**Background**

A firm that rents out welding equipment wants a floor-mounted six-axis arc welding robot arm, complete with wire feeder and torch. Its customers are small fabricators who take a robot for some weeks, weld at two stations beside it and send it back. The units are craned, trucked, unplugged and driven into fixtures by new operators. Repairs are done on site by one fitter. About 400 are needed a year.

**Goals**

- Carry 6 kg at the tool flange, torch included, and reach 1,405 mm from the first axis to the wrist centre.
- Turn at 140 °/s or more on the three main axes and 280 °/s or more on the wrist axes.
- Return to a taught point within 0.1 mm.
- Swing through at least 290° at the waist, and turn the torch at least 300° either way.
- Weld with 1.2 mm wire at 350 A and 60% duty.
- Keep its position count for three months without supply.
- Let each motor be changed without taking off the link beyond it.

**Constraints**

- Mass with feeder and torch: 175 kg at most, lifted from one crane hook.
- Floor: four M16 anchors on a 310 mm square. The base with its sockets must stand on a 520 by 410 mm plinth.
- Tool flange: ISO 9409-1-31.5-4-M5. Torch connection: Euro central connector.
- The firm's cabinets give six servo outputs at 220 V three-phase, 24 V for brakes and wire feeder, and 5 V for encoders.
- The three main axes must be stopped mechanically if the controller fails.
- Two-shift work at 0 to 45 °C, in grinding dust and weld spatter.
- The maker is a medium-sized machine builder with its own machining, sheet metal and assembly shops. It has regular suppliers for castings, forgings, mouldings, gears, heat treatment, coatings, electronics and standard drive parts.

---

**Reach and the torque it costs**

1. **Links.** The second axis (J2) stands 180 mm ahead of the first and 415 mm up. The lower arm is 590 mm long, and the forearm runs 625 mm at an offset of 115 mm. Reach is 180 + 590 + √(115² + 625²) = 1,405 mm.

2. **Worst static case.** Everything is stretched out level. With estimated masses, J2 holds 60 N × 1.34 m (payload) + 226 N × 0.66 m (elbow and feeder) + 167 N × 0.25 m (lower arm) + 59 N × 1.06 m (forearm) + 20 N × 1.23 m (wrist), about 360 N·m.

3. **Where the J3 motor sits.** A parallel linkage could keep it down at the shoulder. That would save J2 only 3.4 kg × 9.81 × 0.59 m = 20 N·m, and the linkage would limit how far the elbow folds. The motor rides on the elbow, and J3 gets 200° of travel, from 70° forward to 130° back.

**Drives that survive fixtures and new operators**

4. **Main axes.** J1 to J3 use cycloidal reducers with angular contact main bearings, because they take the shocks. J1 and J2 each have a 1.5 kW motor: 5 N·m × 121 × 0.85 = 514 N·m, with J2 limited to 500 by its reducer. J3 gives 170 N·m, also its reducer's limit, against about 100 N·m.

5. **Wrist axes.** Strain wave units are small and have little backlash. J4 to J6 are rated at 22, 15 and 5.4 N·m. J6 carries the full 6 kg up to 90 mm off its axis. With the load's centre there and 100 mm beyond the flange face, J5 sees 60 N × √(0.21² + 0.09²) m = 13.7 N·m.

6. **Stops.** J1 to J3 meet polyurethane buffers about a degree past their ranges. J1's lug meets a horn on the base, J2's sleeved pin meets horns on the turret, and J3's meets steel posts on M12 screws. The rear post ends J3's fold at 130°, because from 144° back the feeder's lid would touch the waist motor's power plug. The buffer is met at 131°, and crushing all 13 mm of its sleeve at 95 mm radius adds 8°, so steel stops steel at 139°. J4 to J6 have no stops.

**Getting cables past six turning joints**

7. **Torch cable outside.** A hollow wrist would hide it, but the cable is about 23 mm thick and the J4 unit's bore is 21 mm. The J4 and J6 units would have to grow, and a burnt cable would have to be threaded out. Outside, it comes off at a Euro plug and a clamp with four screws. The price is that it wraps round the wrist near the ends of travel.

8. **Feeder on the elbow.** On the floor, it would push wire through a liner the length of the robot. On the elbow, the free torch cable is 990 mm long. The feeder's 5.3 kg costs J2 about 36 N·m. It stands on a 5 mm steel plate. With 150 N on the far pair of feet, and counting only the 74 mm of width that the saddle supports, the plate sees 150 × 63 / (74 × 5² / 6) = 31 MPa. Acetal insulators keep welding current off the arm.

9. **Harness.** The J1 motor stands on the waist axis, so the cables cannot. They roll in a 700 mm loop round the column inside a sheet drum, rise through the turret disc, and those for the elbow and beyond pass through the hollow lower arm. J4's motor sits beside its axis on a toothed belt at 95 mm centres. This frees the J4 bore for a tube with the wrist wires.

10. **Wrist.** The J5 motor lies across the fork and drives by belt. The wrist body, 79 mm wide between cheeks 82 mm apart, holds the J6 drive. The J5 reducer locates it on one side. On the other, a 6806 bearing on a hollow trunnion floats 0.5 mm, so the two do not fight.

**Iron below the shoulder, aluminium above**

11. Base and turret are ductile iron, where mass costs the drives little. Lower arm, elbow, cone, fork and wrist body are aluminium A356. In iron the lower arm alone would gain about 11 kg, half the margin to 175 kg.

12. The lower arm hangs on J2 by 18 M8 screws on a 114 mm circle. At 20 kN each they grip with 18 × 20 × 0.12 = 43 kN, against 1,200 N·m / 57 mm = 21 kN at peak torque. Hardened washers spread the heads on the aluminium.

**A base that is unplugged every few weeks**

13. The sockets for the cabinet's cables sit on one plate behind the foot. A board there feeds the encoders and backs them up from three AA lithium cells. At 2.4 Ah each, three months allows 7.2 Ah / 2,190 h = 3.3 mA for six encoders.

**Making, at 400 a year**

- Large housings: sand cast, since this number does not carry die-casting tools. They need draft, cored hollows and machining stock on the seats.
- Covers, brackets and plates: laser-cut sheet, bent or rolled where needed, with no press tools.
- Pinions, sleeves, rings and flange: turned. Seal tracks on steel are hardened and ground.
- Belt case, torch mounts and other small blocks: milled.
- Bought: motors with brakes and encoders, reducers, belts, bearing, seals, buffers, plugs, feeder and torch.

**Assembly and service**

1. Bolt the J1 reducer under the turret, lower both on the column and screw the output from below.
2. Fit the J1 motor with its pinion, then the J2 reducer and motor.
3. Bolt on the lower arm, then the elbow built up with its J3 and J4 reducers. Add the J3 motor, belt case and J4 motor.
4. Screw the cone to J4 through its open neck, then the fork to the cone through access holes in the fork.
5. Fit the J5 motor, wrist body, J5 reducer, trunnion and belt; then the J6 motor, reducer and flange.
6. Mount the feeder, connector plate and harness, then covers, and the torch last.

Before a motor from J2 to J6 comes out, the links or the torch beyond it are propped, because the brake leaves with the motor.

**Check against the brief**

- Payload 6 kg: static torque met at full stretch, with the load's centre within 100 mm of the flange face and 90 mm of the J6 axis. Castings under emergency stops: to be tested.
- Reach: met, 1,405 mm.
- Speed: designed for 160 to 180 °/s and 320 to 430 °/s. To be tested, as J5 even at 280 °/s turns its motor at 3,730 rpm, above the 3,000 at which it gives 100 W with 0.32 N·m. The motor's curve must show 13.7 / (80 × 0.7) = 0.24 N·m there, or a faster motor go in.
- Repeat accuracy 0.1 mm: to be tested.
- Waist swing: met, 330°; the cable loop's life to be tested. Torch turn: ±360° at the drive; whether the cable's permitted bend leaves 300° is to be checked, and cable life to be tested.
- Welding current: three 16 mm² cores carry 350 A × √0.6 = 271 A, or 5.6 A/mm². Heating to be tested. Rolls and tip are drawn for 1.2 mm wire; the torch's 350 A must be confirmed for 60% duty.
- Position count for three months: to be tested.
- Motor change: met for J1 to J5, whose reducers stay in place, **missed for J6**, where torch, flange and reducer come off first. Before release, its wave generator must be made to stay behind when the motor is drawn out.
- Mass: met, 154 kg. A thread above the shoulder takes one M12 eye bolt, good for 340 kg. The robot hangs level with J2 at 28° and J3 at 60°.
- Plinth: met, 462 by 366 mm with sockets. Anchors: holes met, four of 18 mm on a 310 mm square; their hold, 50 mm from the plinth's edge, is to be worked out. Tool flange: met, four M5 on 31.5 mm, 20 mm recess, 5 mm dowel hole. Torch connector: met, Euro. Cabinet supply: voltages met at 220, 24 and 5 V; whether its outputs give J1 and J2 6 A, 18 A at peak, is to be asked of the firm.
- Mechanical stops: fitted, and J3's keeps the feeder off the waist motor, but **missed** with the lower arm more than about 75° back, where the feeder can meet the base first; full-speed blows to be tested, after J1's buffer, lug and horn are worked out for 260 J, or 17 kN even over the buffer's full 15 mm. J3's buffer and post need inspection after one.
- Dust, spatter and temperature: to be tested. Reducer, bearing and belt life in two shifts: to be worked out. The gearing is sealed, though J5 has only its reducer's own seals, and the belts run under covers. The waist drum is only a shield, with 2 to 3 mm gaps and a slot about 19 mm wide at each rear edge. Dust can pass on through the base's window to the battery board, so before release the slots must be closed and the window sealed round the cables.

Two weak spots remain in the robot's travel. With two wrist axes near their ends together, the torch cable bends to an estimated 17 to 25 mm radius, far tighter than usual for its thickness, and will wear sooner. Worn through at 271 A it could burn someone, so the controller must bar these poses. Their limits must be worked out from the cable's permitted bend and set before release. With the lower arm more than about 75° back and the elbow folded over, the feeder could hit the base, so the controller bars that zone. That bar fails with the controller, so before release J2's rear horn must be moved to stop the lower arm short of it, and the horn's new root on the turret has to be worked out. The model does not have these changes yet: it still has J2's rear horn where it allows the full 90°, a J6 wave generator that comes out with its motor, and the open slots and window.

design.py (build123d, millimetres) builds the pieces and their assembly, and ends with product, the parts list, where each made piece names the folder of its shop programs. Its other words: bodies: what moves as one, the first standing still; joins: how the copies of a body hold; joints: a tree, each at 0 in the pose drawn; couples: gears, screws, belts and cables; order: each copy with the way it comes from, and how far; show: about six seconds of the product at work; stands: false if it is held, hung or bolted down; mounted: what a wall, door or bench holds; yearly: how many are made in a year; spec: the ratings, loads, sizes and flows of such a product; drives: what moves each axis; tools: tool points with their payload; unit: two parts of one bought reducer or screw; harnesses: wires and cables with their ends, holds and runs, cut to length. Part 1 of 5:

FILE: design.py
"""Six-axis arc welding robot, 6 kg at 1,405 mm, with wire feeder and torch."""

import math
from bisect import bisect
from collections import defaultdict, namedtuple
from functools import cache
from itertools import accumulate

from build123d import *


X, Y, Z = Vector(1, 0, 0), Vector(0, 1, 0), Vector(0, 0, 1)
ORIGIN = (0, 0, 0)
SIDES = (-1, 1)

# ---------------------------------------------------------------- Kinds of features

PITCH = {3: 0.5, 4: 0.7, 5: 0.8, 6: 1, 8: 1.25, 10: 1.5, 12: 1.75, 16: 2}  # ISO 261
CLEARANCE = {3: 3.4, 4: 4.5, 5: 5.5, 6: 6.6, 8: 9, 10: 11, 12: 13.5, 16: 18}
CAP_HEAD = {3: (5.5, 2.5), 4: (7, 3), 5: (8.5, 4), 6: (10, 5), 8: (13, 6), 10: (16, 8), 12: (18, 10), 16: (24, 14)}  # ISO 4762: head, key
BUTTON_HEAD = {3: (5.7, 1.65, 2), 4: (7.6, 2.2, 2.5), 5: (9.5, 2.75, 3)}  # ISO 7380: head, height, key
DRAFT = 1.2
LEAD_IN = 0.5
SEAL_LEAD = (0.9, 2.5)  # 20 degrees, where an O-ring or a lip seal is pushed past an edge: rise and length
FIT, LARGE_FIT, PRESS = 0.03, 0.1, 0.015  # a spigot is so much under its bore; a bearing's journal (m5) so much tight
DOWEL_FIT = 0.02  # so much tight in aluminium; so much play for retaining compound in steel
GLAND = {1: (0.8, 1.3), 1.5: (1.2, 2), 3: (2.5, 4)}  # depth and width of an O-ring's groove, by its cord: 17 to 20% squeeze
DRILL_POINT = 140

Holes = namedtuple("Holes", "kind out at d depth through sink pitch", defaults=(None, None))  # at: the mouths; sink: a counterbore's diameter and depth
Seat = namedtuple("Seat", "at out steps sealed", defaults=(0,))  # steps: diameter and depth, from the mouth inward; sealed: how many of them take a seal
Pocket = namedtuple("Pocket", "floor length width radius height")
Groove = namedtuple("Groove", "at out bore cord")  # for an O-ring in a face


def plane(at, out, along=None):
    return Plane(at, along or (Y if abs(out.X) > 0.9 else X), out)


def polar(radius, angle, centre=(0, 0)):
    return centre[0] + radius * math.cos(math.radians(angle)), centre[1] + radius * math.sin(math.radians(angle))


def ring(at, out, circle, count, start=0):
    return [plane(at, out).from_local_coords(polar(circle / 2, start + 360 * k / count)) for k in range(count)]


def tapped(out, at, size, depth, through=False, pitch=None):
    return Holes("tap", out, [Vector(p) for p in at], size, depth, through, None, pitch or PITCH[size])


def clear(out, at, size, depth, sink=None):
    return Holes("drill", out, [Vector(p) for p in at], CLEARANCE[size], depth, True, sink)


def drilled(out, at, d, depth):
    return Holes("drill", out, [Vector(p) for p in at], d, depth, True)


def reamed(out, at, d, depth, through=False):
    return Holes("ream", out, [Vector(p) for p in at], d, depth, through)


# ---------------------------------------------------------------- Axes

SHOULDER_X, SHOULDER_Z = 180, 415
ARM_LENGTH, ELBOW_OFFSET, FOREARM_LENGTH, FLANGE_REACH = 590, 115, 625, 110
POSE = {"J1": 0, "J2": -31, "J3": 4, "J4": -4, "J5": 92, "J6": 0}
RANGE = {"J1": (-165, 165), "J2": (-90, 155), "J3": (-130, 70), "J4": (-170, 170), "J5": (-120, 120), "J6": (-360, 360)}
# The torch passes the fork, and its cable follows, over all of J4, J5 and J6. J3's rear stop keeps the feeder off the waist motor, and a barred zone in the controller keeps it off the base.
RATIO = {"J1": 121, "J2": 121, "J3": 105, "J4": 50, "J5": 80, "J6": 50}

FLOOR = Location()
ARM = Pos(SHOULDER_X, 0, SHOULDER_Z) * Rot(0, POSE["J2"], 0)
ELBOW = ARM * Pos(0, 0, ARM_LENGTH) * Rot(0, POSE["J3"], 0)
FOREARM = ELBOW * Pos(0, 0, ELBOW_OFFSET) * Rot(POSE["J4"], 0, 0)
FORK = FOREARM * Pos(FOREARM_LENGTH, 0, 0)
WRIST = FORK * Rot(0, POSE["J5"] - 90, 0)  # the flange looks along -z

# ---------------------------------------------------------------- Drives

# AC servos: flange face on z = 0, shaft toward -z, sockets toward +x. Lengths and grams are of stator, brake, encoder (and rotor).
Servo = namedtuple("Servo", "frame corner flange pilot circle screw shaft shaft_length lengths sockets grams rating")
SERVO_110 = Servo(110, 30, 12, 95, 130, 8, 19, 45, (145, 45, 45), (122, 216), (4300, 1300, 450, 1750), "1.5 kW 5 N m")
SERVO_80 = Servo(80, 25, 8, 70, 90, 6, 19, 35, (92, 32, 26), (80, 136), (1900, 600, 200, 700), "750 W 2.4 N m")
SERVO_60 = Servo(60, 18, 7, 50, 70, 5, 14, 30, (88, 36, 26), (76, 137), (800, 350, 150, 300), "200 W 0.64 N m")
SERVO_40 = Servo(40, 12, 5, 30, 46, 3, 8, 25, (56, 29, 17), (78, 93), (350, 170, 60, 100), "100 W 0.32 N m")
PILOT_HEIGHT, KEY_WIDTH, KEY_HEIGHT, SHAFT_FLAT = 2.5, 6, 2.5, 0.5  # key: DIN 6885 6 x 6
POWER_MOUTH, ENCODER_MOUTH = 88, 60  # the 110 frame's sockets, from its axis
LARGE_COUPLING, MIDDLE_COUPLING, SMALL_COUPLING, EURO_COUPLING = (26, 8, 1.5), (17, 6, 1), (12, 6, 1), (33, 12, 2)  # the plugs' coupling nuts: thread, length, pitch
POWER_PLUG, ENCODER_PLUG = (62, 42), (66, 44)  # elbow plugs: out to the tail, down to its end
SMALL_PLUG, MIDDLE_PLUG = (18, 16, 12), (20, 21, 14)  # M12 for encoders, M17 for power: out to the tail, width, height
SOCKET_RISE, MICRO_SOCKET_X, MICRO_SOCKET_Y = 3, 24, -3

# Cycloidal reducers: the case flange seats on z = 0, the output looks along +z.
Cycloid = namedtuple("Cycloid", "flange spigot body circle count screw output output_circle output_count output_screw grams torque")
CYCLOID = {
    "J1": Cycloid(190, 160, 158, 175, 16, 8, 124, 96, 12, 10, (4900, 5000, 240), 520),
    "J2": Cycloid(212, 170, 176, 194, 36, 6, 136, 114, 18, 8, (5900, 6300, 240), 500),
    "J3": Cycloid(160, 124, 130, 146, 24, 5, 104, 88, 18, 6, (2600, 2700, 200), 170),
}
CASE_FLANGE, CASE_SPIGOT, CASE_BODY, OUTPUT_FACE, OUTPUT_PILOT = 20, 20, 40, 46, 4
GREASE_ROOM, GREASE_WALL, O_RING_CORD, O_RING_Z = 24, 36, 3, -10
SEAL_FLOOR, SEAL_WALL, SEAL_BOSS = 38, 43, 68  # the pinion's seal sits deep in a boss, behind the long neck
OUTPUT_O_RING, ADAPTER_O_RING, FLANGE_O_RING = (50, 3), (38, 1), (16, 1.5)  # bore and cord
BONDED_SEAL, PLUG_RING = (6.7, 11, 1), (8.2, 11.5, 1)  # under the pinion's screw; DIN 7603 under the plugs
INPUT_SEAL, J4_SEAL, MOTOR_SEAL, FLANGE_SEAL = (35, 52, 7), (60, 75, 8), (8, 16, 4), (40, 50, 5)  # DIN 3760
PINION_MODULE, PINION_TEETH, PINION_NECK = 1, 20, 17
PINION_HEEL, PINION_FLOOR, PINION_SHOULDER, PINION_ROOT, PINION_TIP = -63, -33, -29, -6, 10  # 20 of neck for the hob to run out in
PINION_RELIEF, PINION_RUN_OUT = (25.2, 3), 3
PLUG_SIZE, PLUG_PITCH = 8, 1  # DIN 908 M8x1


def input_seat(at, out, unit):
    return Seat(Vector(at), out, [(unit.spigot, GREASE_ROOM), (INPUT_SEAL[1], SEAL_FLOOR), (INPUT_SEAL[1] - 8, SEAL_WALL)], sealed=2)


def spigot_o_ring(unit):
    return unit.spigot - 2 * GLAND[O_RING_CORD][0], O_RING_CORD


def output_groove(seat):
    """Inside the bolt circle, so that no screw hole passes the seal by."""
    return Groove(seat.at - seat.out * OUTPUT_PILOT, seat.out, *OUTPUT_O_RING)


def case_threads(at, out, unit):
    return tapped(out, ring(at, out, unit.circle, unit.count, 180 / unit.count), unit.screw, 2 * unit.screw + 1.5)


def grease_port(out, depth, *at, sink=None):
    """A plug's thread, and the passage behind it."""
    return [tapped(out, at, PLUG_SIZE, 10 + (sink[1] if sink else 0), pitch=PLUG_PITCH)._replace(sink=sink), drilled(out, at, PLUG_SIZE - PLUG_PITCH, depth)]


# Strain wave units: the flange seats on z = 0. J4 has its catalogue's sizes; those of J5, J6 and the cycloidal reducers are fitted to the links
J4_FLANGE, J4_BODY, J4_CIRCLE, J4_FACE, J4_OUTPUT_CIRCLE, J4_PILOT = (95, 8), (74, 25.5), 84, 19, 46, (31, 1)
J4_INPUT, J4_INPUT_END, J4_INPUT_CIRCLE, J4_SHAFT, J4_BORE = 34, -31.5, 27.5, (26, 20), 21
J5_FLANGE, J5_BODY, J5_CIRCLE, J5_OUTPUT, J5_FACE, J5_OUTPUT_CIRCLE = (62, 6), 50, 56, 38, -16.5, 26
J6_FLANGE, J6_BODY, J6_SPIGOT, J6_CIRCLE, J6_RING_CIRCLE, J6_FACE, J6_OUTPUT_CIRCLE, J6_PILOT = (76, 6), (62, 24), 38, 69, 56, 25, 30, 14
J6_HUB, J6_HUB_FLOOR = 12, 2  # the wave generator's hub is drawn against the end of the motor shaft
J6_OUTPUT_SCREWS = [polar(J6_OUTPUT_CIRCLE / 2, side * 90 + turn) for side in SIDES for turn in (-18, 18)]  # in opposite pairs, between the tool's threads

# HTD belts on equal pulleys; land: from the pitch line to the pulley's rim.
Belt = namedtuple("Belt", "pitch teeth centres width land back groove depth")
J4_BELT, J5_BELT = Belt(5, 24, 95, 9, 0.57, 1.2, 3.2, 2.2), Belt(3, 30, 150, 9, 0.38, 0.8, 1.9, 1.3)
PULLEY_HUB, PULLEY_FLANGE, PULLEY_FACE, PULLEY_GAP = 7.5, 1.2, 10.3, 7
BELT_SLACK, BELT_TRAVEL = 7, 2  # a motor slides so far in, for its belt to pass the flange, and so far out
PILOT_SLACK, SCREW_SLACK = 3, 1  # the belt case's slots reach only so far in, and end under the J4 motor's flange: it takes its belt with the pilot drawn out
J4_PULLEY_HUB, J4_PULLEY_RECESS, J4_PULLEY_TEETH, J4_PULLEY_LENGTH = 40, 4, 13, 26

# Stops: a polyurethane buffer is met a degree beyond the range. J4 to J6 have none.
OVERRUN = 1
# J1, 260 J: the turret's lug meets a buffer on either side of a horn that is cast on the base.
WAIST_BUFFER, WAIST_BUFFER_FLOOR, J1_STOP_RADIUS, J1_STOP_Z, STOP_LUG_HALF = (25, 15), 3.5, 155, 206, 13
# J2, 160 J: a sleeved pin on the arm meets one of two horns that are cast on the turret. J3, 45 J: a smaller pin meets one of two posts.
Buffer = namedtuple("Buffer", "sleeve height pin collar stud")  # the collar is sunk into the arm, and takes the shear
SHOULDER_BUFFER, ELBOW_BUFFER, POST = Buffer(42, 17, 18, (24, 6), (16, 22)), Buffer(42, 18, 16, (16, 3), (10, 15)), (28, 39)
J2_STOP_RADIUS, J2_BUFFER_ANGLE, J2_HORN = 116, 82, (100, 134, 24)  # a horn's radii and angle
J3_STOP_RADIUS, J3_BUFFER_ANGLE = 95, -97
J3_STOP_GAP = 2 * math.degrees(math.asin((ELBOW_BUFFER.sleeve + POST[0]) / 4 / J3_STOP_RADIUS)) + OVERRUN
J2_STOP_GAP = math.degrees(math.asin(SHOULDER_BUFFER.sleeve / 2 / J2_STOP_RADIUS))  # the horns' draft adds the overrun
J2_HORNS = [sorted(J2_BUFFER_ANGLE - end - side * (J2_STOP_GAP + turn) for turn in (0, J2_HORN[2])) for side, end in zip(SIDES, RANGE["J2"])]
J3_POSTS = [polar(J3_STOP_RADIUS, J3_BUFFER_ANGLE + end + side * J3_STOP_GAP) for side, end in zip(SIDES, RANGE["J3"])]
ARM_BUFFERS = {"J2 buffer": (SHOULDER_BUFFER, polar(J2_STOP_RADIUS, J2_BUFFER_ANGLE)), "J3 buffer": (ELBOW_BUFFER, polar(J3_STOP_RADIUS, J3_BUFFER_ANGLE, (0, ARM_LENGTH)))}
POST_SCREW, POST_SINK, POST_BOSS, POST_BOSS_DEPTH = (12, 50), (19, 13), 16, 42  # the boss's radius, and its depth inside the hood

# Cable stay: foot on z = 0 toward +y, finger along +x. The finger's head keeps the tie on.
STAY_SHEET, STAY_HALF, STAY_FOOT, STAY_HEIGHT, STAY_FINGER, STAY_TIE = 3, 16, 20, 34, (42, 12), 29
TIE_HEAD = (5, 3.5)  # length, and how far it stands out each side
STAY_HOLES = [(-9, 12), (9, 12)]


def stay_round_waist(radius, angle, z, out):
    along = Vector(polar(1, angle)).cross(out)
    return plane(Vector(*polar(radius, angle), z) - along * STAY_TIE, out, along)


def stay_threads(stay, depth, through=False):
    return tapped(stay.z_dir, [stay.from_local_coords(p) for p in STAY_HOLES], 5, depth, through)


def stay_land(stay, height):
    return Pocket(plane(stay.from_local_coords((0, (STAY_FOOT - STAY_SHEET) / 2)), stay.z_dir, stay.x_dir), 2 * STAY_HALF + 6, STAY_FOOT + 7, 5.5, height)


# ---------------------------------------------------------------- Base

J1_SEAT_Z = 232
FOOT_HALF, FOOT_HEIGHT, FOOT_CORNER, FOOT_WAIST, SCOOP_MOUTH, SCOOP_FLOOR, ANCHOR_HALF = 183, 22, 28, 143, 124, 72, 155
FOOT_FRONT, BASE_PLATE_X, SOLE_RELIEF = 160, 148, 3  # the foot stands on its four corners
DATUM_PLATE, DATUM_PLATE_SCREWS = (48, 15, 3), 30  # a blank plate, one on the base and one on the elbow
COLUMN_RADIUS, COLUMN_BORE, COLUMN_PLATE, J1_OUTPUT_TURN = 72, 63, 24, 15  # the drain runs out between two of the output's screws
COLUMN_TOP = J1_SEAT_Z - OUTPUT_FACE + OUTPUT_PILOT
COLUMN_CEILING = COLUMN_TOP - OUTPUT_PILOT - COLUMN_PLATE
BLOCK_BACK, BLOCK_FRONT, BLOCK_HALF, BLOCK_TOP, BLOCK_WINDOW = -165, -97, 100, COLUMN_TOP, (76, 42, 166)
LOOP_ROOM = (130.5, 135)  # radius at the foot and at the top
HORN_ROOT, HORN_TOP = -138, 219
DRUM_RADIUS, DRUM_SHEET, DRUM_BOTTOM, DRUM_TOP, DRUM_ARC, DRUM_BEND = 134.5, 1.5, 24, 236, (0.2, 130), 2
DRUM_TAB_END, DRUM_TAB, DRUM_TAB_SCREWS = -121, (42, 186), [(-112, 61), (-112, 164)]
SEAM_ANGLE, SEAM_HEIGHTS, STRIP_SHEET, STRIP_HALF_ANGLE, STRIP_SPAN = 4, (52, 168, 183), 5, 8, (40, 192)
BOX_BACK, BOX_HALF, BOX_BOTTOM, BOX_TOP, BOX_SHEET, LID_SHEET, LID_FLANGE = -250, 96, 36, 178, 2, 1.5, 14
FOAM_STRIP, FOAM_GAP, LID_SKIRT = (8, 3), 2, 3  # all round the box, a sheet's edge presses a third into a foam strip
PLATE_HALF, PLATE_TOP, BOX_FRONT = BOX_HALF - LID_SHEET - FOAM_GAP, BOX_TOP - LID_SHEET - FOAM_GAP, BLOCK_BACK - FOAM_GAP
BOX_POSTS = [(side * 83, z) for side in SIDES for z in (68, 142)]
LID_SCREWS = [(side * 86, z) for side in SIDES for z in (49, 161)]
POWER_SOCKET, POWER_CUTOUT, POWER_SCREWS = (50, 107), (36, 62), (32, 83)  # heavy-duty housing size 10B
SIGNAL_SOCKET, FEEDER_SOCKET, GAS_UNION, EARTH_STUD = (8, 152), (8, 112), (8, 80), (8, 55)
ROUND_SOCKET_THREAD, UNION_THREAD, LOCK_WASHER = 20, 12, (4.3, 8, 1)
CLINCH_NUT, CLINCH_STANDOFF, CLINCH_STUD = ((5.4, 0.9), (7.9, 2)), 4.2, (4, 10)  # M4: shank and body; M3; M4
LUG_PALM, LUG_TUBE, LUG_REACH = (4.3, 8, 1.6), 4.2, 14  # ring terminal M4
BOARD_CENTRE, BOARD_SIZE, BOARD_THICKNESS, BOARD_STANDOFF = (-44, 108), (66, 124), 1.6, 8
BOARD_HOLES = [(a * 28.5, b * 57.5) for a in SIDES for b in SIDES]
CELL_ROWS = (43, 24, 5)  # AA holders
CELL_HOLDER_HOLES = [(side * 23.25, row - side * 6) for row in CELL_ROWS for side in SIDES]
BASE_STAY = stay_round_waist(88, 140, FOOT_HEIGHT, Z)
BASE_SEAT = Seat(Vector(0, 0, COLUMN_TOP), Z, [(CYCLOID["J1"].output, OUTPUT_PILOT)])
BASE_LANDS = [Pocket(plane((-108, side * BLOCK_HALF, 122), Y * side), 30, 170, 8.5, 8) for side in SIDES]


def horn_face(side):
    """Where a buffer sits on the horn: square to the way that the lug comes, and leaning by the draft."""
    radial = Vector(polar(1, side * (RANGE["J1"][1] + OVERRUN)))
    out = radial.cross(Z) * side
    return plane(radial * J1_STOP_RADIUS - out * (STOP_LUG_HALF + WAIST_BUFFER[1]) + Z * J1_STOP_Z, out + Z * math.tan(math.radians(DRAFT)), radial)


HORN_THREADS = [tapped(face.z_dir, [face.origin], 4, 6.5) for face in map(horn_face, SIDES)]
BASE_HOLES = {
    "anchor": clear(Z, [(a * ANCHOR_HALF, b * ANCHOR_HALF, FOOT_HEIGHT) for a in SIDES for b in SIDES], 16, FOOT_HEIGHT),
    "locating": tapped(-Z, [(x, -130, 0) for x in (-156, -116)], 8, FOOT_HEIGHT + 10, True),
    "output": clear(-Z, ring((0, 0, COLUMN_CEILING), -Z, CYCLOID["J1"].output_circle, 12, J1_OUTPUT_TURN), 10, COLUMN_PLATE, (18, 2)),
    "sump": drilled(Z, [(0, 0, COLUMN_TOP - OUTPUT_PILOT)], 16, 15)._replace(through=False),
    **dict(zip(("drain plug", "drain"), grease_port(-Y, 64, (0, -70, COLUMN_CEILING + COLUMN_PLATE / 2), sink=(14, 3)))),
    "stay": tapped(-Z, [(p.X, p.Y, 0) for p in stay_threads(BASE_STAY, 0).at], 5, FOOT_HEIGHT, True),
    "plate": tapped(-Z, [(BASE_PLATE_X, side * DATUM_PLATE_SCREWS / 2, 0) for side in SIDES], 4, FOOT_HEIGHT, True)._replace(sink=(6, 12)),
    "box": tapped(-X, [(BLOCK_BACK, y, z) for y, z in BOX_POSTS], 5, 11),
    "earth": tapped(-X, [(BLOCK_BACK, 84, POWER_SOCKET[1])], 4, 9),
    "near cover": tapped(-Y, [(x, -BLOCK_HALF, z) for x, z in DRUM_TAB_SCREWS], 5, 11),
    "far cover": tapped(Y, [(x, BLOCK_HALF, z) for x, z in DRUM_TAB_SCREWS], 5, 11),
}

# ---------------------------------------------------------------- Turret

SEAT_Y = -58  # the face that the J2 and J3 reducers seat on
DISC_RADIUS, DISC_BOTTOM, DISC_TOP, HUB_RADIUS, DOME_RADIUS, DOME_TOP, CUP_RADIUS, CUP_BORE, CUP_FLAT = 160, 239, 249, 97, 112, 318, 95, 86, 68
DECK_Z = J1_SEAT_Z - PINION_FLOOR + SERVO_110.shaft_length
J2_MOTOR_Y = SEAT_Y - PINION_FLOOR + SERVO_110.shaft_length
DECK_WALL, DECK_PAD = 14, 3
SHOULDER_RADIUS = CYCLOID["J2"].flange / 2
CUP_RIM = [(-98, 341), (-20, 376), (75, 448)]
WEB_OUTLINE, WEB_NEAR, WEB_FAR = [(30, 243), (149, 243), (186, 279, 60), (250, 338), (180, 415), (76, 415), (30, 300)], 52, 14
GUSSET = [(104, 244), (134, 244), (112, 305), (104, 305)]
STOP_LUG, STOP_LUG_ROOT, STOP_ROOT_HALF = (147, 177, 194, 230), [(146, 223), (178, 223), (178, 250, 6), (138, 250), (138, 240), (146, 240)], 28
ZERO_LUG = [(163, 510), (204, 510), (204, 531, 3), (172, 531, 3)]
STAY_PADS = [(-97, -48, -126), (4, 48, -144), (-104, -58, 121)]  # from x, to x, out to y
STAY_Z = 252
TURRET_STAYS = {"loop": stay_round_waist(100.5, 146, DISC_BOTTOM, -Z), "rear": stay_round_waist(119, 222, STAY_Z, Z), "near": plane((19, -138, STAY_Z), Z, X.rotate(Axis.Z, -55)), "far": stay_round_waist(119, 115, STAY_Z, Z)}
TURRET_LANDS = {name: stay_land(TURRET_STAYS[name], 6) for name in ("rear", "near", "far")}
CABLE_SLOT = Pocket(plane((-117, 6, DISC_BOTTOM), Z), 38, 80, 15.5, 45)  # the motor plugs pass it
SLOT_SEAL, SLOT_SEAL_NOTCH = 8, (-11, -9, 31)  # foam closes the slot round the bundle; its notch: outer edge, from, to
EYE_AT, EYE_SEAT = (185, -10, ZERO_LUG[2][1]), (32, 2)  # for an eye bolt DIN 580 M12, from which the robot hangs level with J2 at 28 and J3 at 60
J1_PORT, J2_PORT = (-68, 0, DECK_Z), (SHOULDER_X, J2_MOTOR_Y, SHOULDER_Z + 68)
TURRET_SEATS = {
    "J1 reducer": input_seat((0, 0, J1_SEAT_Z), -Z, CYCLOID["J1"]),
    "J1 motor": Seat(Vector(0, 0, DECK_Z), Z, [(SERVO_110.pilot, DECK_WALL)]),
    "J2 reducer": input_seat((SHOULDER_X, SEAT_Y, SHOULDER_Z), -Y, CYCLOID["J2"]),
    "J2 motor": Seat(Vector(SHOULDER_X, J2_MOTOR_Y, SHOULDER_Z), Y, [(SERVO_110.pilot, DECK_WALL)]),
}
TURRET_HOLES = {
    "J1 case": case_threads(*TURRET_SEATS["J1 reducer"][:2], CYCLOID["J1"]),
    "J2 case": case_threads(*TURRET_SEATS["J2 reducer"][:2], CYCLOID["J2"]),
    **{name: tapped(TURRET_SEATS[name].out, ring(*TURRET_SEATS[name][:2], SERVO_110.circle, 4, 45), 8, DECK_WALL, True) for name in ("J1 motor", "J2 motor")},
    "lifting eye": tapped(Z, [EYE_AT], 12, 21.5 + EYE_SEAT[1])._replace(sink=EYE_SEAT),
    **dict(zip(("J1 plug", "J1 grease"), grease_port(Z, DECK_Z - J1_SEAT_Z - GREASE_ROOM, J1_PORT))),
    **dict(zip(("J2 plug", "J2 grease"), grease_port(Y, J2_MOTOR_Y - SEAT_Y - GREASE_ROOM, J2_PORT))),
    **{f"{name} stay": stay_threads(stay, 17 if name == "loop" else STAY_Z - DISC_BOTTOM, True) for name, stay in TURRET_STAYS.items()},
}

# ---------------------------------------------------------------- Lower arm: J2 at the origin, J3 up along z

ARM_INNER = SEAT_Y - OUTPUT_FACE + OUTPUT_PILOT
ARM_PARTING, ARM_FLOOR, ARM_LEDGE, ARM_OUTER, ARM_WALL = -112, -132, -129, -165, 8
ARM_FOOT, ARM_HEAD, ARM_BACK, ARM_FRONT, ARM_EDGE = 85, 67, 1950, 550, 9  # radii
ARM_WINDOWS = [((0, 0), 66, (-34, 106), 45), ((0, ARM_LENGTH), 54, (-29, 502), 38)]  # two circles each
ARM_ROOM = (72, 532)
ARM_DISH_CENTRE, ARM_DISH_MOUTH, ARM_DISH_FLOOR = (-160, 192), 88, 70  # radii of a dish in the inner back edge, where the turret's dome passes at the rear stop
ARM_DISC = (66, 3)  # raised inside the upper ring of screws
WASHER = {5: (5.3, 10, 1), 6: (6.4, 12, 1.6), 8: (8.4, 16, 1.6)}  # ISO 7089
ARM_LEDGES = [(-40, 40, 66, 138), (-40, 40, 482, 536)]  # x from, to; z from, to
ARM_EARTH, ARM_EARTH_BOSS = Vector(-6, -135, 130), 14
ARM_LUGS = [((0, 0), 130, 177, 252), ((0, ARM_LENGTH), 93, -4, 30)]  # centre, radius, from and to angle
ARM_PLATES, ARM_PLATE, ARM_PLATE_SCREWS = [(-48, 217), (-45, 421)], (71, 32, 3), 41
# Cable bracket: its foot on z = 0 toward +y, a raised deck with the clip over the origin, and an apron that falls toward the joint.
BRACKET_SHEET, BRACKET_SPAN, BRACKET_DECK, BRACKET_RISER, BRACKET_CORNER = 1.5, (-26, 38), 12, 11, 3
BRACKET_APRON, BRACKET_FOOT = (-13, 15, 25), (-14, 27)  # where the apron starts, its length and angle; the foot's inner edge and its end
BRACKET_HOLES, BRACKET_LEAN = [(2, 20), (30, 20)], 8
ARM_BRACKETS = [(Plane.XZ.offset(-ARM_LEDGE).location * Pos(x, z) * Rot(0, 0, 90 - hand * (90 - BRACKET_LEAN)), hand) for x, z, hand in ((-29, 90, 1), (-29, 516, -1))]  # the upper one is mirrored
CLIP_BORE, CLIP_BAND, CLIP_LINER, CLIP_LIP, CLIP_WRAP = 22, (12, 0.8), (15, 1.5), (5, 0.8), 300  # P-clip DIN 3016: width and thickness; gap between the lips, and their thickness
CLIP_SCREW, CLIP_END, CLIP_BEND, CLIP_TURNS = 20, 26, 1.5, (-20, 12)  # each clip is turned on its screw to aim the loop
CLIP_AXIS = CLIP_BORE / 2 + CLIP_LINER[1] + CLIP_BAND[1]
ARM_SEATS = {joint: Seat(Vector(0, ARM_INNER, z), Y, [(CYCLOID[joint].output, OUTPUT_PILOT)]) for joint, z in (("J2", 0), ("J3", ARM_LENGTH))}
ARM_GRIP = ARM_INNER - OUTPUT_PILOT - ARM_FLOOR
ARM_HOLES = {
    **{joint: clear(-Y, ring((0, ARM_FLOOR, seat.at.Z), -Y, CYCLOID[joint].output_circle, 18), CYCLOID[joint].output_screw, ARM_GRIP) for joint, seat in ARM_SEATS.items()},
    "J2 plug": tapped(-Y, [(0, ARM_FLOOR, 0)], PLUG_SIZE, ARM_GRIP, True, PLUG_PITCH),
    "J3 plug": tapped(-Y, [(0, ARM_FLOOR - ARM_DISC[1], ARM_LENGTH)], PLUG_SIZE, ARM_GRIP + ARM_DISC[1], True, PLUG_PITCH),
    "plate": tapped(-Y, [(x + side * ARM_PLATE_SCREWS / 2, ARM_OUTER, z) for x, z in ARM_PLATES for side in SIDES], 5, ARM_WALL, True),
    "bracket": tapped(-Y, [(place * Pos(hand * u, v)).position for place, hand in ARM_BRACKETS for u, v in BRACKET_HOLES], 5, 12),
    "earth": tapped(-Y, [ARM_EARTH], 4, 9),
    **{name: tapped(Y, [(x, ARM_INNER, z)], buffer.stud[0], ARM_INNER - ARM_LEDGE, True)._replace(sink=buffer.collar) for name, (buffer, (x, z)) in ARM_BUFFERS.items()},
    "zero gauge": tapped(Y, [(x, ARM_INNER, z) for x, z in (polar(104, 215), polar(112, 247), polar(83, 22, (0, ARM_LENGTH)), polar(83, 13, (0, ARM_LENGTH)))], 6, ARM_INNER - ARM_PARTING, True),
}

# ---------------------------------------------------------------- Elbow: J3 at the origin, the forearm along x

J3_MOTOR_Y = SEAT_Y - PINION_FLOOR + SERVO_80.shaft_length
ELBOW_RADIUS, MOTOR_RELIEF = CYCLOID["J3"].flange / 2, 61
HOOD_OUTLINE, HOOD_HALF, HOOD_ROUND = [(-48, 54), (0, -2), (100, -2), (177, 170), (56, 170, 62)], 56, 48
HOOD_ROOM, ELBOW_WALL = [(-38, 54), (0, 10), (95, 6), (165, 162), (59, 162, 54)], 8
NECK_OUTLINE, NECK_HALF = [(70, -8), (96, -8), (138, 34, 70), (190, 50, 12), (190, 112), (70, 112)], 42
NECK_ROOM, NECK_ROOM_HALF = [(85, 10), (101, 10), (134, 42, 40), (162, 51), (162, 112), (85, 112)], 30
NOSE_X, NOSE_RADIUS, SEAL_RING_LENGTH, SEAL_RING_SINK = 192, 51, 30, 12
SADDLE, SADDLE_HALF, SADDLE_TOP = (80, 156), 45, 187
FAR_PAD_Y = 58
FAR_PADS = [(118, 166, 64, 166), (88, 160, 34, 68), (50, 96, 6, 50)]  # x from, to; z from, to
BELT_WINDOW, SOCKET_WINDOW = (130, 156, 90, 140), (100, 146, 41, 61)
CASE_BACK, CASE_FRONT, CASE_WALL, CASE_END, CASE_HALF, CASE_ROOM, CASE_EAR, CASE_FOOT = 120, 160, 8, 135, 37, 30, 49, 8  # belt case
NUT_PLATE = (58, 46, 5)
CASE_SCREWS = [(x, ELBOW_OFFSET + side * 43) for x in (128, 152) for side in SIDES]
CASE_LID_SCREWS = [(y, ELBOW_OFFSET + side * 33.5) for y in (72, 128) for side in SIDES]
SOCKET_PLATE_CENTRE, SOCKET_PLATE, WRIST_SOCKETS, TIE_POST = (124, 50), (68, 30, 2), [(-12, 1), (12, 1)], (0, -4)
SOCKET_PLATE_SCREWS = [(a * 29, b * 8) for a in SIDES for b in SIDES]
WRIST_POWER_THREAD, WRIST_SIGNAL_THREAD, TIE_POST_LENGTH = 15, 12, 50
ELBOW_PLATE_AT = (117, 168)
ELBOW_STAYS = {"near": plane((156, -NECK_HALF + 2, 52), -Y, X.rotate(Axis.Y, 13)), "far": plane((77, FAR_PAD_Y, 32), Y, X.rotate(Axis.Y, 60))}
ELBOW_LAND = stay_land(ELBOW_STAYS["near"], 17)
J3_PORTS = [(0, J3_MOTOR_Y, -50), (-50, J3_MOTOR_Y, 0)]
ELBOW_SEATS = {
    "J3 reducer": input_seat((0, SEAT_Y, 0), -Y, CYCLOID["J3"]),
    "J3 motor": Seat(Vector(0, J3_MOTOR_Y, 0), Y, [(SERVO_80.pilot, J3_MOTOR_Y - SEAT_Y - SEAL_WALL)]),
    "J4 reducer": Seat(Vector(NOSE_X, 0, ELBOW_OFFSET), X, [(J4_BODY[0], J4_BODY[1] + 1.5)]),
}
SADDLE_SCREWS = [(x, side * 30) for x in (92, 144) for side in SIDES]
ELBOW_HOLES = {
    "J3 case": case_threads(*ELBOW_SEATS["J3 reducer"][:2], CYCLOID["J3"]),
    "J3 motor": tapped(Y, ring(*ELBOW_SEATS["J3 motor"][:2], SERVO_80.circle, 4, 45), 6, 14),
    "J4 case": tapped(X, ring(*ELBOW_SEATS["J4 reducer"][:2], J4_CIRCLE, 12), 3, 8.5),
    **dict(zip(("plug", "grease"), grease_port(Y, J3_MOTOR_Y - SEAT_Y - GREASE_ROOM, *J3_PORTS))),
    "post": tapped(-Y, [(x, SEAT_Y, z) for x, z in J3_POSTS], POST_SCREW[0], 27),
    "saddle": tapped(Z, [(x, y, SADDLE_TOP) for x, y in SADDLE_SCREWS], 8, 17),
    "plate": tapped(-Y, [(ELBOW_PLATE_AT[0] + side * DATUM_PLATE_SCREWS / 2, -SADDLE_HALF, ELBOW_PLATE_AT[1]) for side in SIDES], 4, 9),
    "belt case": tapped(Y, [(x, FAR_PAD_Y, z) for x, z in CASE_SCREWS], 5, 10),
    "socket plate": tapped(Y, [(SOCKET_PLATE_CENTRE[0] + u, FAR_PAD_Y, SOCKET_PLATE_CENTRE[1] + v) for u, v in SOCKET_PLATE_SCREWS], 4, 9.5),
    "near stay": stay_threads(ELBOW_STAYS["near"], 10),
    "far stay": stay_threads(ELBOW_STAYS["far"], 10),
    "tooling": clear(-Y, [(x, SEAT_Y, z) for x, z in (polar(72, angle) for angle in (165, 225, 285))], 6, J3_MOTOR_Y - SEAT_Y),
}
BELT_CASE_HOLES = {
    "foot": clear(Y, [(x, FAR_PAD_Y + CASE_FOOT, z) for x, z in CASE_SCREWS], 5, CASE_FOOT),
    "lid": tapped(X, [(CASE_FRONT, y, z) for y, z in CASE_LID_SCREWS], 3, 7.5),
}
J4_RING_HOLES = clear(Z, ring((0, 0, SEAL_RING_LENGTH), Z, J4_CIRCLE, 12), 3, SEAL_RING_LENGTH - J4_FLANGE[1], (6, SEAL_RING_SINK))
ZERO_PIN, ZERO_NOTCH = 5, (3, 12)  # at zero a 5 mm gauge key in the ring's notch lies flush with the cone's pointer: depth, length
J4_PULLEY_HOLES = clear(Z, ring((0, 0, J4_PULLEY_LENGTH), Z, J4_INPUT_CIRCLE, 6, 7.5), 3, J4_PULLEY_LENGTH)

# ---------------------------------------------------------------- Forearm cone: along z from the J4 output

FORK_BACK = -207
CONE_LENGTH = FOREARM_LENGTH + FORK_BACK - NOSE_X - J4_FACE
CONE_CURVE = [(50, 18), (43.5, 70), (37, 125), (35, 162), (35.5, 181)]  # radius, z
CONE_BORE = [(42, 22), (37, 70), (30.5, 125), (27.5, 165)]
CONE_ROOT, CONE_FLOOR, CONE_FLANGE, NECK_RADIUS, NECK_SPIGOT, NECK_CIRCLE = 12, 20, 188, 42, (58, 4), 68
CABLE_TUBE, TUBE_BUSH = (18, 2, 107), (12, 14, 9, 20, 1)  # a bush: bore, outside, length, flange and its thickness
SEAL_SLEEVE, SLEEVE_PRESS = (56, 0.2), 0.05  # the J4 seal's track: bore, and where it starts
CONE_SEAT = Seat(Vector(0, 0, CONE_LENGTH), Z, [(NECK_SPIGOT[0], NECK_SPIGOT[1] + 1)])
CONE_PILOT, CONE_SPOT_FACE = J4_PILOT[1] - 0.1, 16
CONE_SPOTS = [polar(J4_OUTPUT_CIRCLE / 2 - 4, 45 * k) for k in range(8)]  # set inward, so that the tool passes the neck
CONE_HOLES = {
    "output": clear(-Z, ring(ORIGIN, -Z, J4_OUTPUT_CIRCLE, 8), 4, CONE_FLOOR),
    "tube": reamed(-Z, [(0, 0, -CONE_PILOT)], CABLE_TUBE[0] + 0.1, CONE_BORE[0][1] + CONE_PILOT, True)._replace(sink=(J4_SHAFT[0] + 1, 3)),
    "fork": tapped(Z, ring(CONE_SEAT.at, Z, NECK_CIRCLE, 4, 45), 5, 11.5),
    "dowel": reamed(Z, [(0, NECK_CIRCLE / 2, CONE_LENGTH)], 4 - DOWEL_FIT, 6),
    "pointer": reamed(-Y, [(0, -CONE_CURVE[0][0], 17)], ZERO_PIN - DOWEL_FIT, 10),
    "zero gauge": tapped(-X, [(-NECK_RADIUS, side * 5, CONE_FLANGE + 6) for side in SIDES], 4, 7),
}

# ---------------------------------------------------------------- Wrist fork: J5 at the origin

J5_MOTOR_X = -J5_BELT.centres
FORK_RADIUS, FORK_HALF, FORK_GAP, FORK_CROTCH, FORK_EDGE = 43, 82, 41, -86, 4
FORK_BLEND = [(FORK_BACK + 8, 41.5, 41.5), (-188, 44, 41.5), (-174, 54, 42), (-156, 74, 42)]  # x, half width, half height
BAY_RADIUS, BAY_FLOOR = 31.3, 53
FORK_ROOM, FORK_ROOM_HALF = [(-177, -29), (-160, -36, 10), (-94, -36, 6), (-94, 36, 6), (-160, 36, 10), (-177, 29)], 45
MOTOR_WINDOW, WIRE_WAY = (-173, -113, -23, 23), [(-204, -10), (-168, -10), (-168, 60), (-181, 60), (-184, 38), (-204, 14)]
FORK_BORE, TRUNNION_SPIGOT, TRUNNION_FLANGE, TRUNNION_CIRCLE, TRUNNION_BORE = 38, 44, (60, 4), 52, 23
TRUNNION_BUSH = (20, TRUNNION_BORE, 11.5, 30, 1.5)
GAUGE_PIN, J5_GAUGE, J6_GAUGE = 4, 36, 29  # at zero a pin passes from the far cheek into the wrist body, and through the torch bracket into the J6 seal ring
BEARING, CIRCLIP = (30, 42, 7), (28.6, 1.5)  # 6806; DIN 471 30
BEARING_FLOAT = 0.5  # the outer ring slides in an H7 seat, as the reducer's bearing locates the wrist
COVER_RADIUS, COVER_SHEET, COVER_SCREW_RADIUS = 38.5, 2, 35
GASKET_SHEET, GASKET_GAP = 1, 0.8  # as cut and as squeezed
COVER_SCREWS = [p for side in SIDES for p in (polar(COVER_SCREW_RADIUS, side * 45), (J5_MOTOR_X / 2, side * COVER_SCREW_RADIUS), polar(COVER_SCREW_RADIUS, side * 135, (J5_MOTOR_X, 0)))]
J5_PLATE_RADIUS, J5_PLATE_END, J5_PLATE_SHEET, J5_PLATE_SCREWS = 29, 72, 4, (45, 63)  # from the motor's axis
TENSIONER_X, TENSIONER, TENSIONER_SCREWS, JACK_HEIGHT = -66, (8, 22, 7), 14, 3.5
ACCESS_PLUG = (12, 10, 1.5)  # DIN 906: thread, length, pitch; the neck's screws and their key pass here
FORK_SEATS = {"reducer": Seat(Vector(0, -BAY_FLOOR, 0), -Y, [(J5_BODY, BAY_FLOOR - FORK_GAP)]), "trunnion": Seat(Vector(0, BAY_FLOOR, 0), Y, [(TRUNNION_SPIGOT, BAY_FLOOR - FORK_GAP)])}
FORK_HOLES = {
    "neck": clear(-X, ring((FORK_BACK, 0, 0), -X, NECK_CIRCLE, 4, 45), 5, FORK_ROOM[0][0] - FORK_BACK),
    "dowel": reamed(-X, [(FORK_BACK, 0, NECK_CIRCLE / 2)], 4, 7),
    "access": tapped(X, ring((FORK_CROTCH, 0, 0), X, NECK_CIRCLE, 4, 45), ACCESS_PLUG[0], 8.5, True, ACCESS_PLUG[2]),
    "reducer": tapped(-Y, ring(*FORK_SEATS["reducer"][:2], J5_CIRCLE, 8, 22.5), 3, 7.5),
    "trunnion": tapped(Y, ring(*FORK_SEATS["trunnion"][:2], TRUNNION_CIRCLE, 4, 45), 3, 7.5),
    "motor plate": tapped(-Y, [(J5_MOTOR_X + x, -BAY_FLOOR, 0) for x in J5_PLATE_SCREWS], 4, 9.5),
    "tensioner": tapped(-Y, [(TENSIONER_X, -BAY_FLOOR, side * TENSIONER_SCREWS / 2) for side in SIDES], 3, 7),
    "tie mount": tapped(Y, [(-102, BAY_FLOOR, 0), (-104, BAY_FLOOR, 18)], 3, 5),
    "zero gauge": reamed(Y, [(J5_GAUGE, FORK_HALF, 0)], GAUGE_PIN, FORK_HALF - FORK_GAP, True),
    "near cover": tapped(-Y, [(x, -FORK_HALF, z) for x, z in COVER_SCREWS], 3, 7),
    "far cover": tapped(Y, [(x, FORK_HALF, z) for x, z in COVER_SCREWS], 3, 7),
}
TENSIONER_HOLES = {
    "foot": clear(Z, [(0, side * TENSIONER_SCREWS / 2, TENSIONER[2]) for side in SIDES], 3, TENSIONER[2]),
    "jack": tapped(X, [(TENSIONER[0] / 2, 0, JACK_HEIGHT)], 3, TENSIONER[0], True),
}
TRUNNION_HOLES = clear(-Z, ring((0, 0, -TRUNNION_FLANGE[1]), -Z, TRUNNION_CIRCLE, 4, 45), 3, TRUNNION_FLANGE[1])
J5_PLATE_THREADS = tapped(Z, ring((0, 0, J5_PLATE_SHEET), Z, SERVO_40.circle, 4, 45), 3, J5_PLATE_SHEET, True)
NUT_PLATE_THREADS = tapped(Z, ring((0, 0, NUT_PLATE[2]), Z, SERVO_60.circle, 4, 45), 5, NUT_PLATE[2], True)

# ---------------------------------------------------------------- Wrist body: J5 at the origin, the flange toward -z

WRIST_BOTTOM, WRIST_TOP, WRIST_HALF, WRIST_BOSS, WRIST_BORE = -53, 28, 39.5, 26, 60
WRIST_CEILING, WRIST_BAY_FLOOR = 22, -4  # the bore ends under a rim for the cap, whose room goes on down as a bay for the wires
WRIST_POST, WRIST_POST_SIZE = (34.5, 14), (4, 25, 6)  # the wires are tied to it
WRIST_PAD, WRIST_PAD_HALF = [(33, -51), (44, -51, 2), (47, -16, 2), (33, -10)], 10
WRIST_ROWS = [(WRIST_BOTTOM, -39, 39, 38.5, 2.1), (-30, -38.5, 40, 38, 2.6), (-10, -37.5, 44, 37.5, 3.6), (10, -37, 49, 37.5, 4.6), (WRIST_TOP, -36, 52, 37.5, 5.5)]  # z, x from, x to, half width, fullness
CAP_SPAN, CAP_HALF, CAP_HEIGHT, CAP_WALL, CAP_CORNER, CAP_EDGE = (-26, 48), 34, 31, 3, 11, 6
CAP_ROOM = [(-22.5, 41, -22.5, 22.5), (-12, 32, -20, 30.5)]  # for the motor and for its wires
CAP_SCREWS = [(-19, -28), (-19, 28), (39, -27.5), (39, 27.5)]
ADAPTER_SPIGOT, ADAPTER_FLANGE, ADAPTER_LENGTH, J6_RING, J6_RING_LIP = 62, 4, 10, (66, 8), 1.5
J6_SEAT_Z, J6_SHAFT_END = WRIST_BOTTOM - ADAPTER_FLANGE, SERVO_40.shaft_length - ADAPTER_LENGTH
J5_OUTPUT_Y, J5_GRIP = -BAY_FLOOR - J5_FACE, 6
WRIST_SEATS = {
    "output": Seat(Vector(0, -WRIST_HALF, 0), -Y, [(J5_OUTPUT, WRIST_HALF + J5_OUTPUT_Y)]),
    "bearing": Seat(Vector(0, WRIST_HALF, 0), Y, [(BEARING[1], BEARING[2] + BEARING_FLOAT), (BEARING[1] - 3, 18), (35, WRIST_HALF - J5_OUTPUT_Y - J5_GRIP)]),
    "adapter": Seat(Vector(0, 0, WRIST_BOTTOM), -Z, [(ADAPTER_SPIGOT, 7)]),
}
WRIST_HOLES = {
    "output": clear(-Y, ring((0, J5_OUTPUT_Y, 0), -Y, J5_OUTPUT_CIRCLE, 6), 4, J5_GRIP),
    "reducer": tapped(-Z, ring((0, 0, WRIST_BOTTOM), -Z, J6_CIRCLE, 8, 22.5), 3, 7.5),
    "cap": tapped(Z, [(x, y, WRIST_TOP) for x, y in CAP_SCREWS], 3, 8),
    "tie post": tapped(Z, [(*WRIST_POST, WRIST_BAY_FLOOR)], 4, 9)._replace(sink=(10, 1.5)),
    "zero gauge": reamed(Y, [(0, WRIST_HALF, -J5_GAUGE)], GAUGE_PIN, 5.5),
}
CAP_HOLES = clear(Z, [(x, y, CAP_HEIGHT) for x, y in CAP_SCREWS], 3, CAP_HEIGHT, (6, 2))
ADAPTER_HOLES = {
    "flange": clear(Z, ring(ORIGIN, Z, J6_CIRCLE, 8, 22.5), 3, ADAPTER_FLANGE),
    "motor": tapped(Z, ring(ORIGIN, Z, SERVO_40.circle, 4, 45), 3, ADAPTER_LENGTH, True),
}
J6_RING_HOLES = clear(Z, ring((0, 0, J6_RING[1]), Z, J6_RING_CIRCLE, 4, 45), 3, J6_RING[1])
J6_RING_GAUGE = reamed(Z, [(J6_GAUGE, 0, J6_RING[1])], GAUGE_PIN, 5)

# Tool flange: ISO 9409-1-31.5-4-M5. A diamond pin in its back clocks it on the reducer.
TOOL_RIM, TOOL_RECESS, TOOL_CIRCLE, TOOL_DOWEL, TOOL_SINK = 40, (20, 6), 31.5, 5, 10
TOOL_LEAD = (0.6, 1.2)  # the flange enters its seal from the air side, and the lead-in ends short of the lip: rise and length
DOWEL_LENGTH, DOWEL_SEAT = 12, 7  # the dowels of flange, bracket and holder, and how deep each is pressed in
DIAMOND_HEAD, OUTPUT_PIN_X = (4.99, 1.5, 3.6), 14  # a diamond pin's g6 head, its lands and its waist
TOOL_LENGTH = FLANGE_REACH + J6_SEAT_Z - J6_FACE
TOOL_GROOVE = Groove(Vector(ORIGIN), -Z, *FLANGE_O_RING)
TOOL_HOLES = {
    "output": clear(Z, [(x, y, TOOL_LENGTH) for x, y in J6_OUTPUT_SCREWS], 4, TOOL_LENGTH, (7.5, TOOL_SINK)),
    "tool": tapped(Z, ring((0, 0, TOOL_LENGTH), Z, TOOL_CIRCLE, 4, 45), 5, 11.5),
    "dowel": reamed(Z, [(TOOL_CIRCLE / 2, 0, TOOL_LENGTH)], TOOL_DOWEL, DOWEL_SEAT),
    "output pin": reamed(-Z, [(OUTPUT_PIN_X, 0, 0)], TOOL_DOWEL + DOWEL_FIT, DOWEL_SEAT),
    "shaft screw": drilled(-Z, [(0, 0, -PILOT_HEIGHT)], 8, 3.5)._replace(through=False),
}

# ---------------------------------------------------------------- Welding equipment

TORCH_BRACKET = [(-20, 0), (90, 0, 9), (90, -122), (76, -122), (76, -32, 9), (58, -14, 9), (-20, -14)]  # from the flange's middle
TORCH_BRACKET_WIDTH, TORCH_BRACKET_WALL, HOLDER_X, TORCH_X, HOLDER_Z, HOLDER_SCREWS = 40, 14, 90, 124, -91, 32
BARREL, HOLDER, TORCH_CLAMP, CLAMP_X, CLAMP_SCREWS = 42, (62, 60, 24), (40, 60, 15), 141, (22, 48)
HOLDER_CORNER, HOLDER_EDGE, CLAMP_CORNER, CLAMP_EDGE = 10, 4, 9, 3
HOLDER_DOWELS = [(side * 21, side * 12) for side in SIDES]  # along and across the holder
SADDLE_FLOOR = TORCH_X - HOLDER_X - BARREL / 2

TORCH_BRACKET_HOLES = {
    "flange": clear(Z, ring(ORIGIN, Z, TOOL_CIRCLE, 4, 45), 5, TORCH_BRACKET_WALL),
    "dowel": reamed(Z, [(TOOL_CIRCLE / 2, 0, 0)], TOOL_DOWEL - DOWEL_FIT, TORCH_BRACKET_WALL, True),
    "zero gauge": reamed(Z, [(J6_GAUGE, 0, 0)], GAUGE_PIN, TORCH_BRACKET_WALL, True),
    "holder dowels": reamed(X, [(HOLDER_X, -v, HOLDER_Z + u) for u, v in HOLDER_DOWELS], TOOL_DOWEL, TORCH_BRACKET_WALL, True),
    "holder": clear(X, [(HOLDER_X, 0, HOLDER_Z + side * HOLDER_SCREWS / 2) for side in SIDES], 8, TORCH_BRACKET_WALL),
}
CLAMP_POINTS = [(a * CLAMP_SCREWS[0] / 2, b * CLAMP_SCREWS[1] / 2) for a in SIDES for b in SIDES]
HOLDER_HOLES = {
    "bracket": tapped(-Z, [(side * HOLDER_SCREWS / 2, 0, 0) for side in SIDES], 8, 15, True),
    "clamp": tapped(Z, [(x, y, HOLDER[2]) for x, y in CLAMP_POINTS], 4, 10),
    "dowels": reamed(-Z, [(u, v, 0) for u, v in HOLDER_DOWELS], TOOL_DOWEL - DOWEL_FIT, DOWEL_SEAT),
    "torch pin": reamed(-Z, [ORIGIN], TOOL_DOWEL - DOWEL_FIT, SADDLE_FLOOR + 1, True),  # it enters the barrel, and so fixes the torch's height and turn
}
CLAMP_HOLES = clear(Z, [(x, y, TORCH_CLAMP[2]) for x, y in CLAMP_POINTS], 4, TORCH_CLAMP[2], (8, 4.5))
BELL_MOUTH = (24, 20, 45)  # where the torch cable leaves its plug and its nut: bore, depth and flare radius
BARREL_TOP, CABLE_NUT = -186, (36, 26)  # the nut is short and sits in the holder, so that it and the cable pass under the fork at both ends of J5
NECK_START, NECK_STRAIGHT, NECK_BEND, NECK_ANGLE, NECK_RUN, NECK_TUBE, NOZZLE_LENGTH = -310, 26, 80, 45, 60, 17, 92
FEEDER_BRACKET, FEEDER_BRACKET_SHEET, INSULATOR = (0, 218, -85, 125), 5, (22, 12)
FEEDER_FEET = [(x, y) for x in (18, 200) for y in (-68, 108)]
INSULATOR_NECK, INSULATING_WASHER = (13, 4.5), (8.4, 24, 2)  # they keep the feeder's bolts off the earthed bracket
INSERT_DEPTH, INSERT_BOSS = 10.5, (15, 13)  # the tray is closed over its inserts
FEEDER_BACK, FEEDER_FRONT, FEEDER_NEAR, FEEDER_WALL, FEEDER_FAR, FEEDER_TRAY, FEEDER_TOP, FEEDER_LID = -5, 233, -80, -36, 120, 10, 136, 195
WIRE_Y, WIRE_Z, ROLL_X, ROLL, TENSION_X, TORCH_PLUG_X = -62, 86, (42, 113), 35, (8, 153), (197, 350)
FEEDER_PLUG, FEEDER_GAS = (60, FEEDER_FAR, 45), (92, FEEDER_FAR + 12, 30)


# ---------------------------------------------------------------- Features


def outline(points, radius=0):
    """A closed outline; a third number rounds that corner, radius all the others."""
    with BuildSketch() as sketch:
        corners = [p[:2] for p in points]
        turn = sum(a[0] * b[1] - a[1] * b[0] for a, b in zip(corners, corners[1:] + corners[:1]))
        Polygon(*(corners if turn > 0 else corners[::-1]), align=None)
        for p in points:
            if size := p[2] if len(p) > 2 else radius:
                fillet(sketch.vertices().sort_by_distance((*p[:2], 0))[0], size)
    return sketch.sketch


def oblong(u0, u1, v0, v1, radius=0):
    return outline([(u0, v0), (u1, v0), (u1, v1), (u0, v1)], radius)


def discs(radius, *centres):
    with BuildSketch() as sketch:
        with Locations(*centres or [(0, 0)]):
            Circle(radius)
    return sketch.sketch


def lobe(a, radius_a, b, radius_b):
    """Two circles and the tangents between them."""
    way = math.degrees(math.atan2(b[1] - a[1], b[0] - a[0]))
    spread = math.degrees(math.acos((radius_a - radius_b) / math.dist(a, b)))
    with BuildSketch() as sketch:
        with BuildLine():
            first = ThreePointArc(*(polar(radius_a, way + turn, a) for turn in (spread, 180, -spread)))
            second = ThreePointArc(*(polar(radius_b, way + turn, b) for turn in (-spread, 0, spread)))
            Line(first @ 1, second @ 0)
            Line(second @ 1, first @ 0)
        make_face()
    return sketch.sketch


def sector(centre, inner, outer, start, end, radius=0):
    with BuildSketch() as sketch:
        with BuildLine():
            rim = ThreePointArc(*(polar(outer, a, centre) for a in (start, (start + end) / 2, end)))
            root = ThreePointArc(*(polar(inner, a, centre) for a in (end, (start + end) / 2, start)))
            Line(rim @ 1, root @ 0)
            Line(root @ 1, rim @ 0)
        make_face()
        if radius:
            fillet(sketch.vertices(), radius)
    return sketch.sketch


def prism(sketch, start, end, on=Plane.XY):
    with BuildPart() as part:
        extrude(on.offset(start) * sketch, end - start, dir=on.z_dir)
    return part.part


def across(sketch, y0, y1):
    """A sketch in x and z, extruded from y0 to y1."""
    return prism(sketch, -y0, -y1, Plane.XZ)


def drafted(sketch, up, down=0, on=Plane.XY, rounds=(0, 0)):
    """A cast body that narrows both ways from its parting plane, with rounded rims."""
    with BuildPart() as part:
        for way, height, radius in zip((1, -1), (up, down), rounds):
            if height:
                half = Solid.extrude((on * sketch).face(), on.z_dir * way * height)
                walls = [face for face in half.faces() if abs(face.normal_at().dot(on.z_dir)) < 0.5]
                half = half.draft(walls, Plane(on.origin, on.x_dir, on.z_dir * way), DRAFT)
                add(half.fillet(radius, half.faces().sort_by(Axis(on.origin, on.z_dir * way))[-1].edges()) if radius else half)
    return part.part


def turned(profile, on=Plane.XY):
    """A profile of radius and height, revolved about the plane's normal."""
    with BuildPart() as part:
        revolve(Plane.XZ * outline(profile), Axis.Z)
    return on * part.part


def rod(steps, on=Plane.XY, start=0, bore=0):
    """Diameters in a row, each up to its height."""
    heights = [start, *(z for _, z in steps)]
    return turned([(bore / 2, start), *((d / 2, z) for (d, _), span in zip(steps, zip(heights, heights[1:])) for z in span), (bore / 2, heights[-1])], on)


def broken(profile):
    """A profile whose corners with a third number are chamfered by so much."""
    points = []
    for k, p in enumerate(profile):
        neighbours = (profile[k - 1], profile[(k + 1) % len(profile)]) if len(p) > 2 else ()
        points += [tuple(a + (b - a) * p[2] / math.dist(p[:2], q[:2]) for a, b in zip(p[:2], q)) for q in neighbours] or [p]
    return points


def cut(*solids):
    for solid in solids:
        add(solid, mode=Mode.SUBTRACT)


def pilot_depth(holes):
    """How deep the drill goes at its full diameter."""
    return holes.depth + (0 if holes.through else 2.5 * holes.pitch if holes.kind == "tap" else 1)


def pilot_size(holes):
    return round(holes.d - {"tap": holes.pitch, "ream": 0.2, "drill": 0}[holes.kind] + 0.01, 1)


def drill(*patterns):
    for holes in patterns:
        profile = [(0, 0), (holes.d / 2, 0)]
        if holes.sink:
            profile[1:] = [(holes.sink[0] / 2, 0), (holes.sink[0] / 2, -holes.sink[1]), (holes.d / 2, -holes.sink[1])]
        profile.append((holes.d / 2, -holes.depth))
        pilot, deep = pilot_size(holes) / 2, pilot_depth(holes)
        profile += [(0, -deep)] if holes.through else [(pilot, -holes.depth), (pilot, -deep), (0, -deep - pilot / math.tan(math.radians(DRILL_POINT / 2)))]
        tool = turned(profile)
        with Locations(*(plane(p, holes.out).location for p in holes.at)):
            add(tool, mode=Mode.SUBTRACT)


def bore(*seats):
    for seat in seats:
        depths = [0, *(depth for _, depth in seat.steps)]
        leads, wall = [SEAL_LEAD] * seat.sealed or [(LEAD_IN, LEAD_IN)], []
        for k, ((d, floor), top) in enumerate(zip(seat.steps, depths)):
            wall += [(d / 2 + leads[k][0], -top), (d / 2, -top - leads[k][1])] if k < len(leads) else [(d / 2, -top)]
            wall.append((d / 2, -floor))
        cut(turned([(0, 0), *wall, (0, -depths[-1])], plane(seat.at, seat.out)))


def groove(*grooves):
    for at, out, size, cord in grooves:
        depth, width = GLAND[cord]
        cut(rod([(size + cord + width, 0)], plane(at, out), -depth, size + cord - width))


def recess(*pockets):
    cut(*(prism(oblong(-p.length / 2, p.length / 2, -p.width / 2, p.width / 2, p.radius), 0, p.height, p.floor) for p in pockets))


def section(z, x0, x1, half, fullness):
    """A rounded outline at height z, with draft both ways from y = 0. Fullness 2 is an ellipse, 6 nearly square."""
    edges, lean = [], math.tan(math.radians(1.5)) * half
    for side in SIDES:
        turns = [k * math.pi / 400 for k in range(401)]
        rise = [math.sin(t) ** (2 / fullness) if 0 < k < 400 else 0 for k, t in enumerate(turns)]
        fine = [Vector((x0 + x1) / 2 + ((x1 - x0) / 2 - lean * r) * math.copysign(abs(math.cos(t)) ** (2 / fullness), math.cos(t)), side * half * r, z) for t, r in zip(turns, rise)]
        run = [0, *accumulate((b - a).length for a, b in zip(fine, fine[1:]))]
        spots = [(bisect(run, s := run[-1] * k / 12) - 1, s) for k in range(1, 12)]
        points = [fine[0], *(fine[i] + (fine[i + 1] - fine[i]) * ((s - run[i]) / (run[i + 1] - run[i])) for i, s in spots), fine[-1]]
        ways = [Vector(-lean, way * side * half, 0).normalized() * (run[-1] / 12) for way in (1, -1)]
        edges.append(Edge.make_spline(points, ways, parameters=list(range(13)), scale=False))
    return Wire(edges)


# ---------------------------------------------------------------- Base


@cache
def foot_outline():
    points = []
    for quarter, waist in enumerate((FOOT_FRONT, FOOT_WAIST, -BLOCK_BACK + 8, FOOT_WAIST)):
        side = [(FOOT_HALF, -SCOOP_MOUTH, 28), (waist, -SCOOP_FLOOR, 60), (waist, SCOOP_FLOOR, 60), (FOOT_HALF, SCOOP_MOUTH, 28), (FOOT_HALF, FOOT_HALF, FOOT_CORNER)]
        points += [(*tuple(Vector(x, y).rotate(Axis.Z, 90 * quarter))[:2], radius) for x, y, radius in side]
    return outline(points)


SOLE = Plane.XY.offset(SOLE_RELIEF)


def foot_pads(height):
    corners = (oblong(a * SCOOP_MOUTH, a * (FOOT_HALF + 1), b * SCOOP_MOUTH, b * (FOOT_HALF + 1)) for a in SIDES for b in SIDES)
    return [drafted(foot_outline() & corner, 0, height, SOLE) for corner in corners]
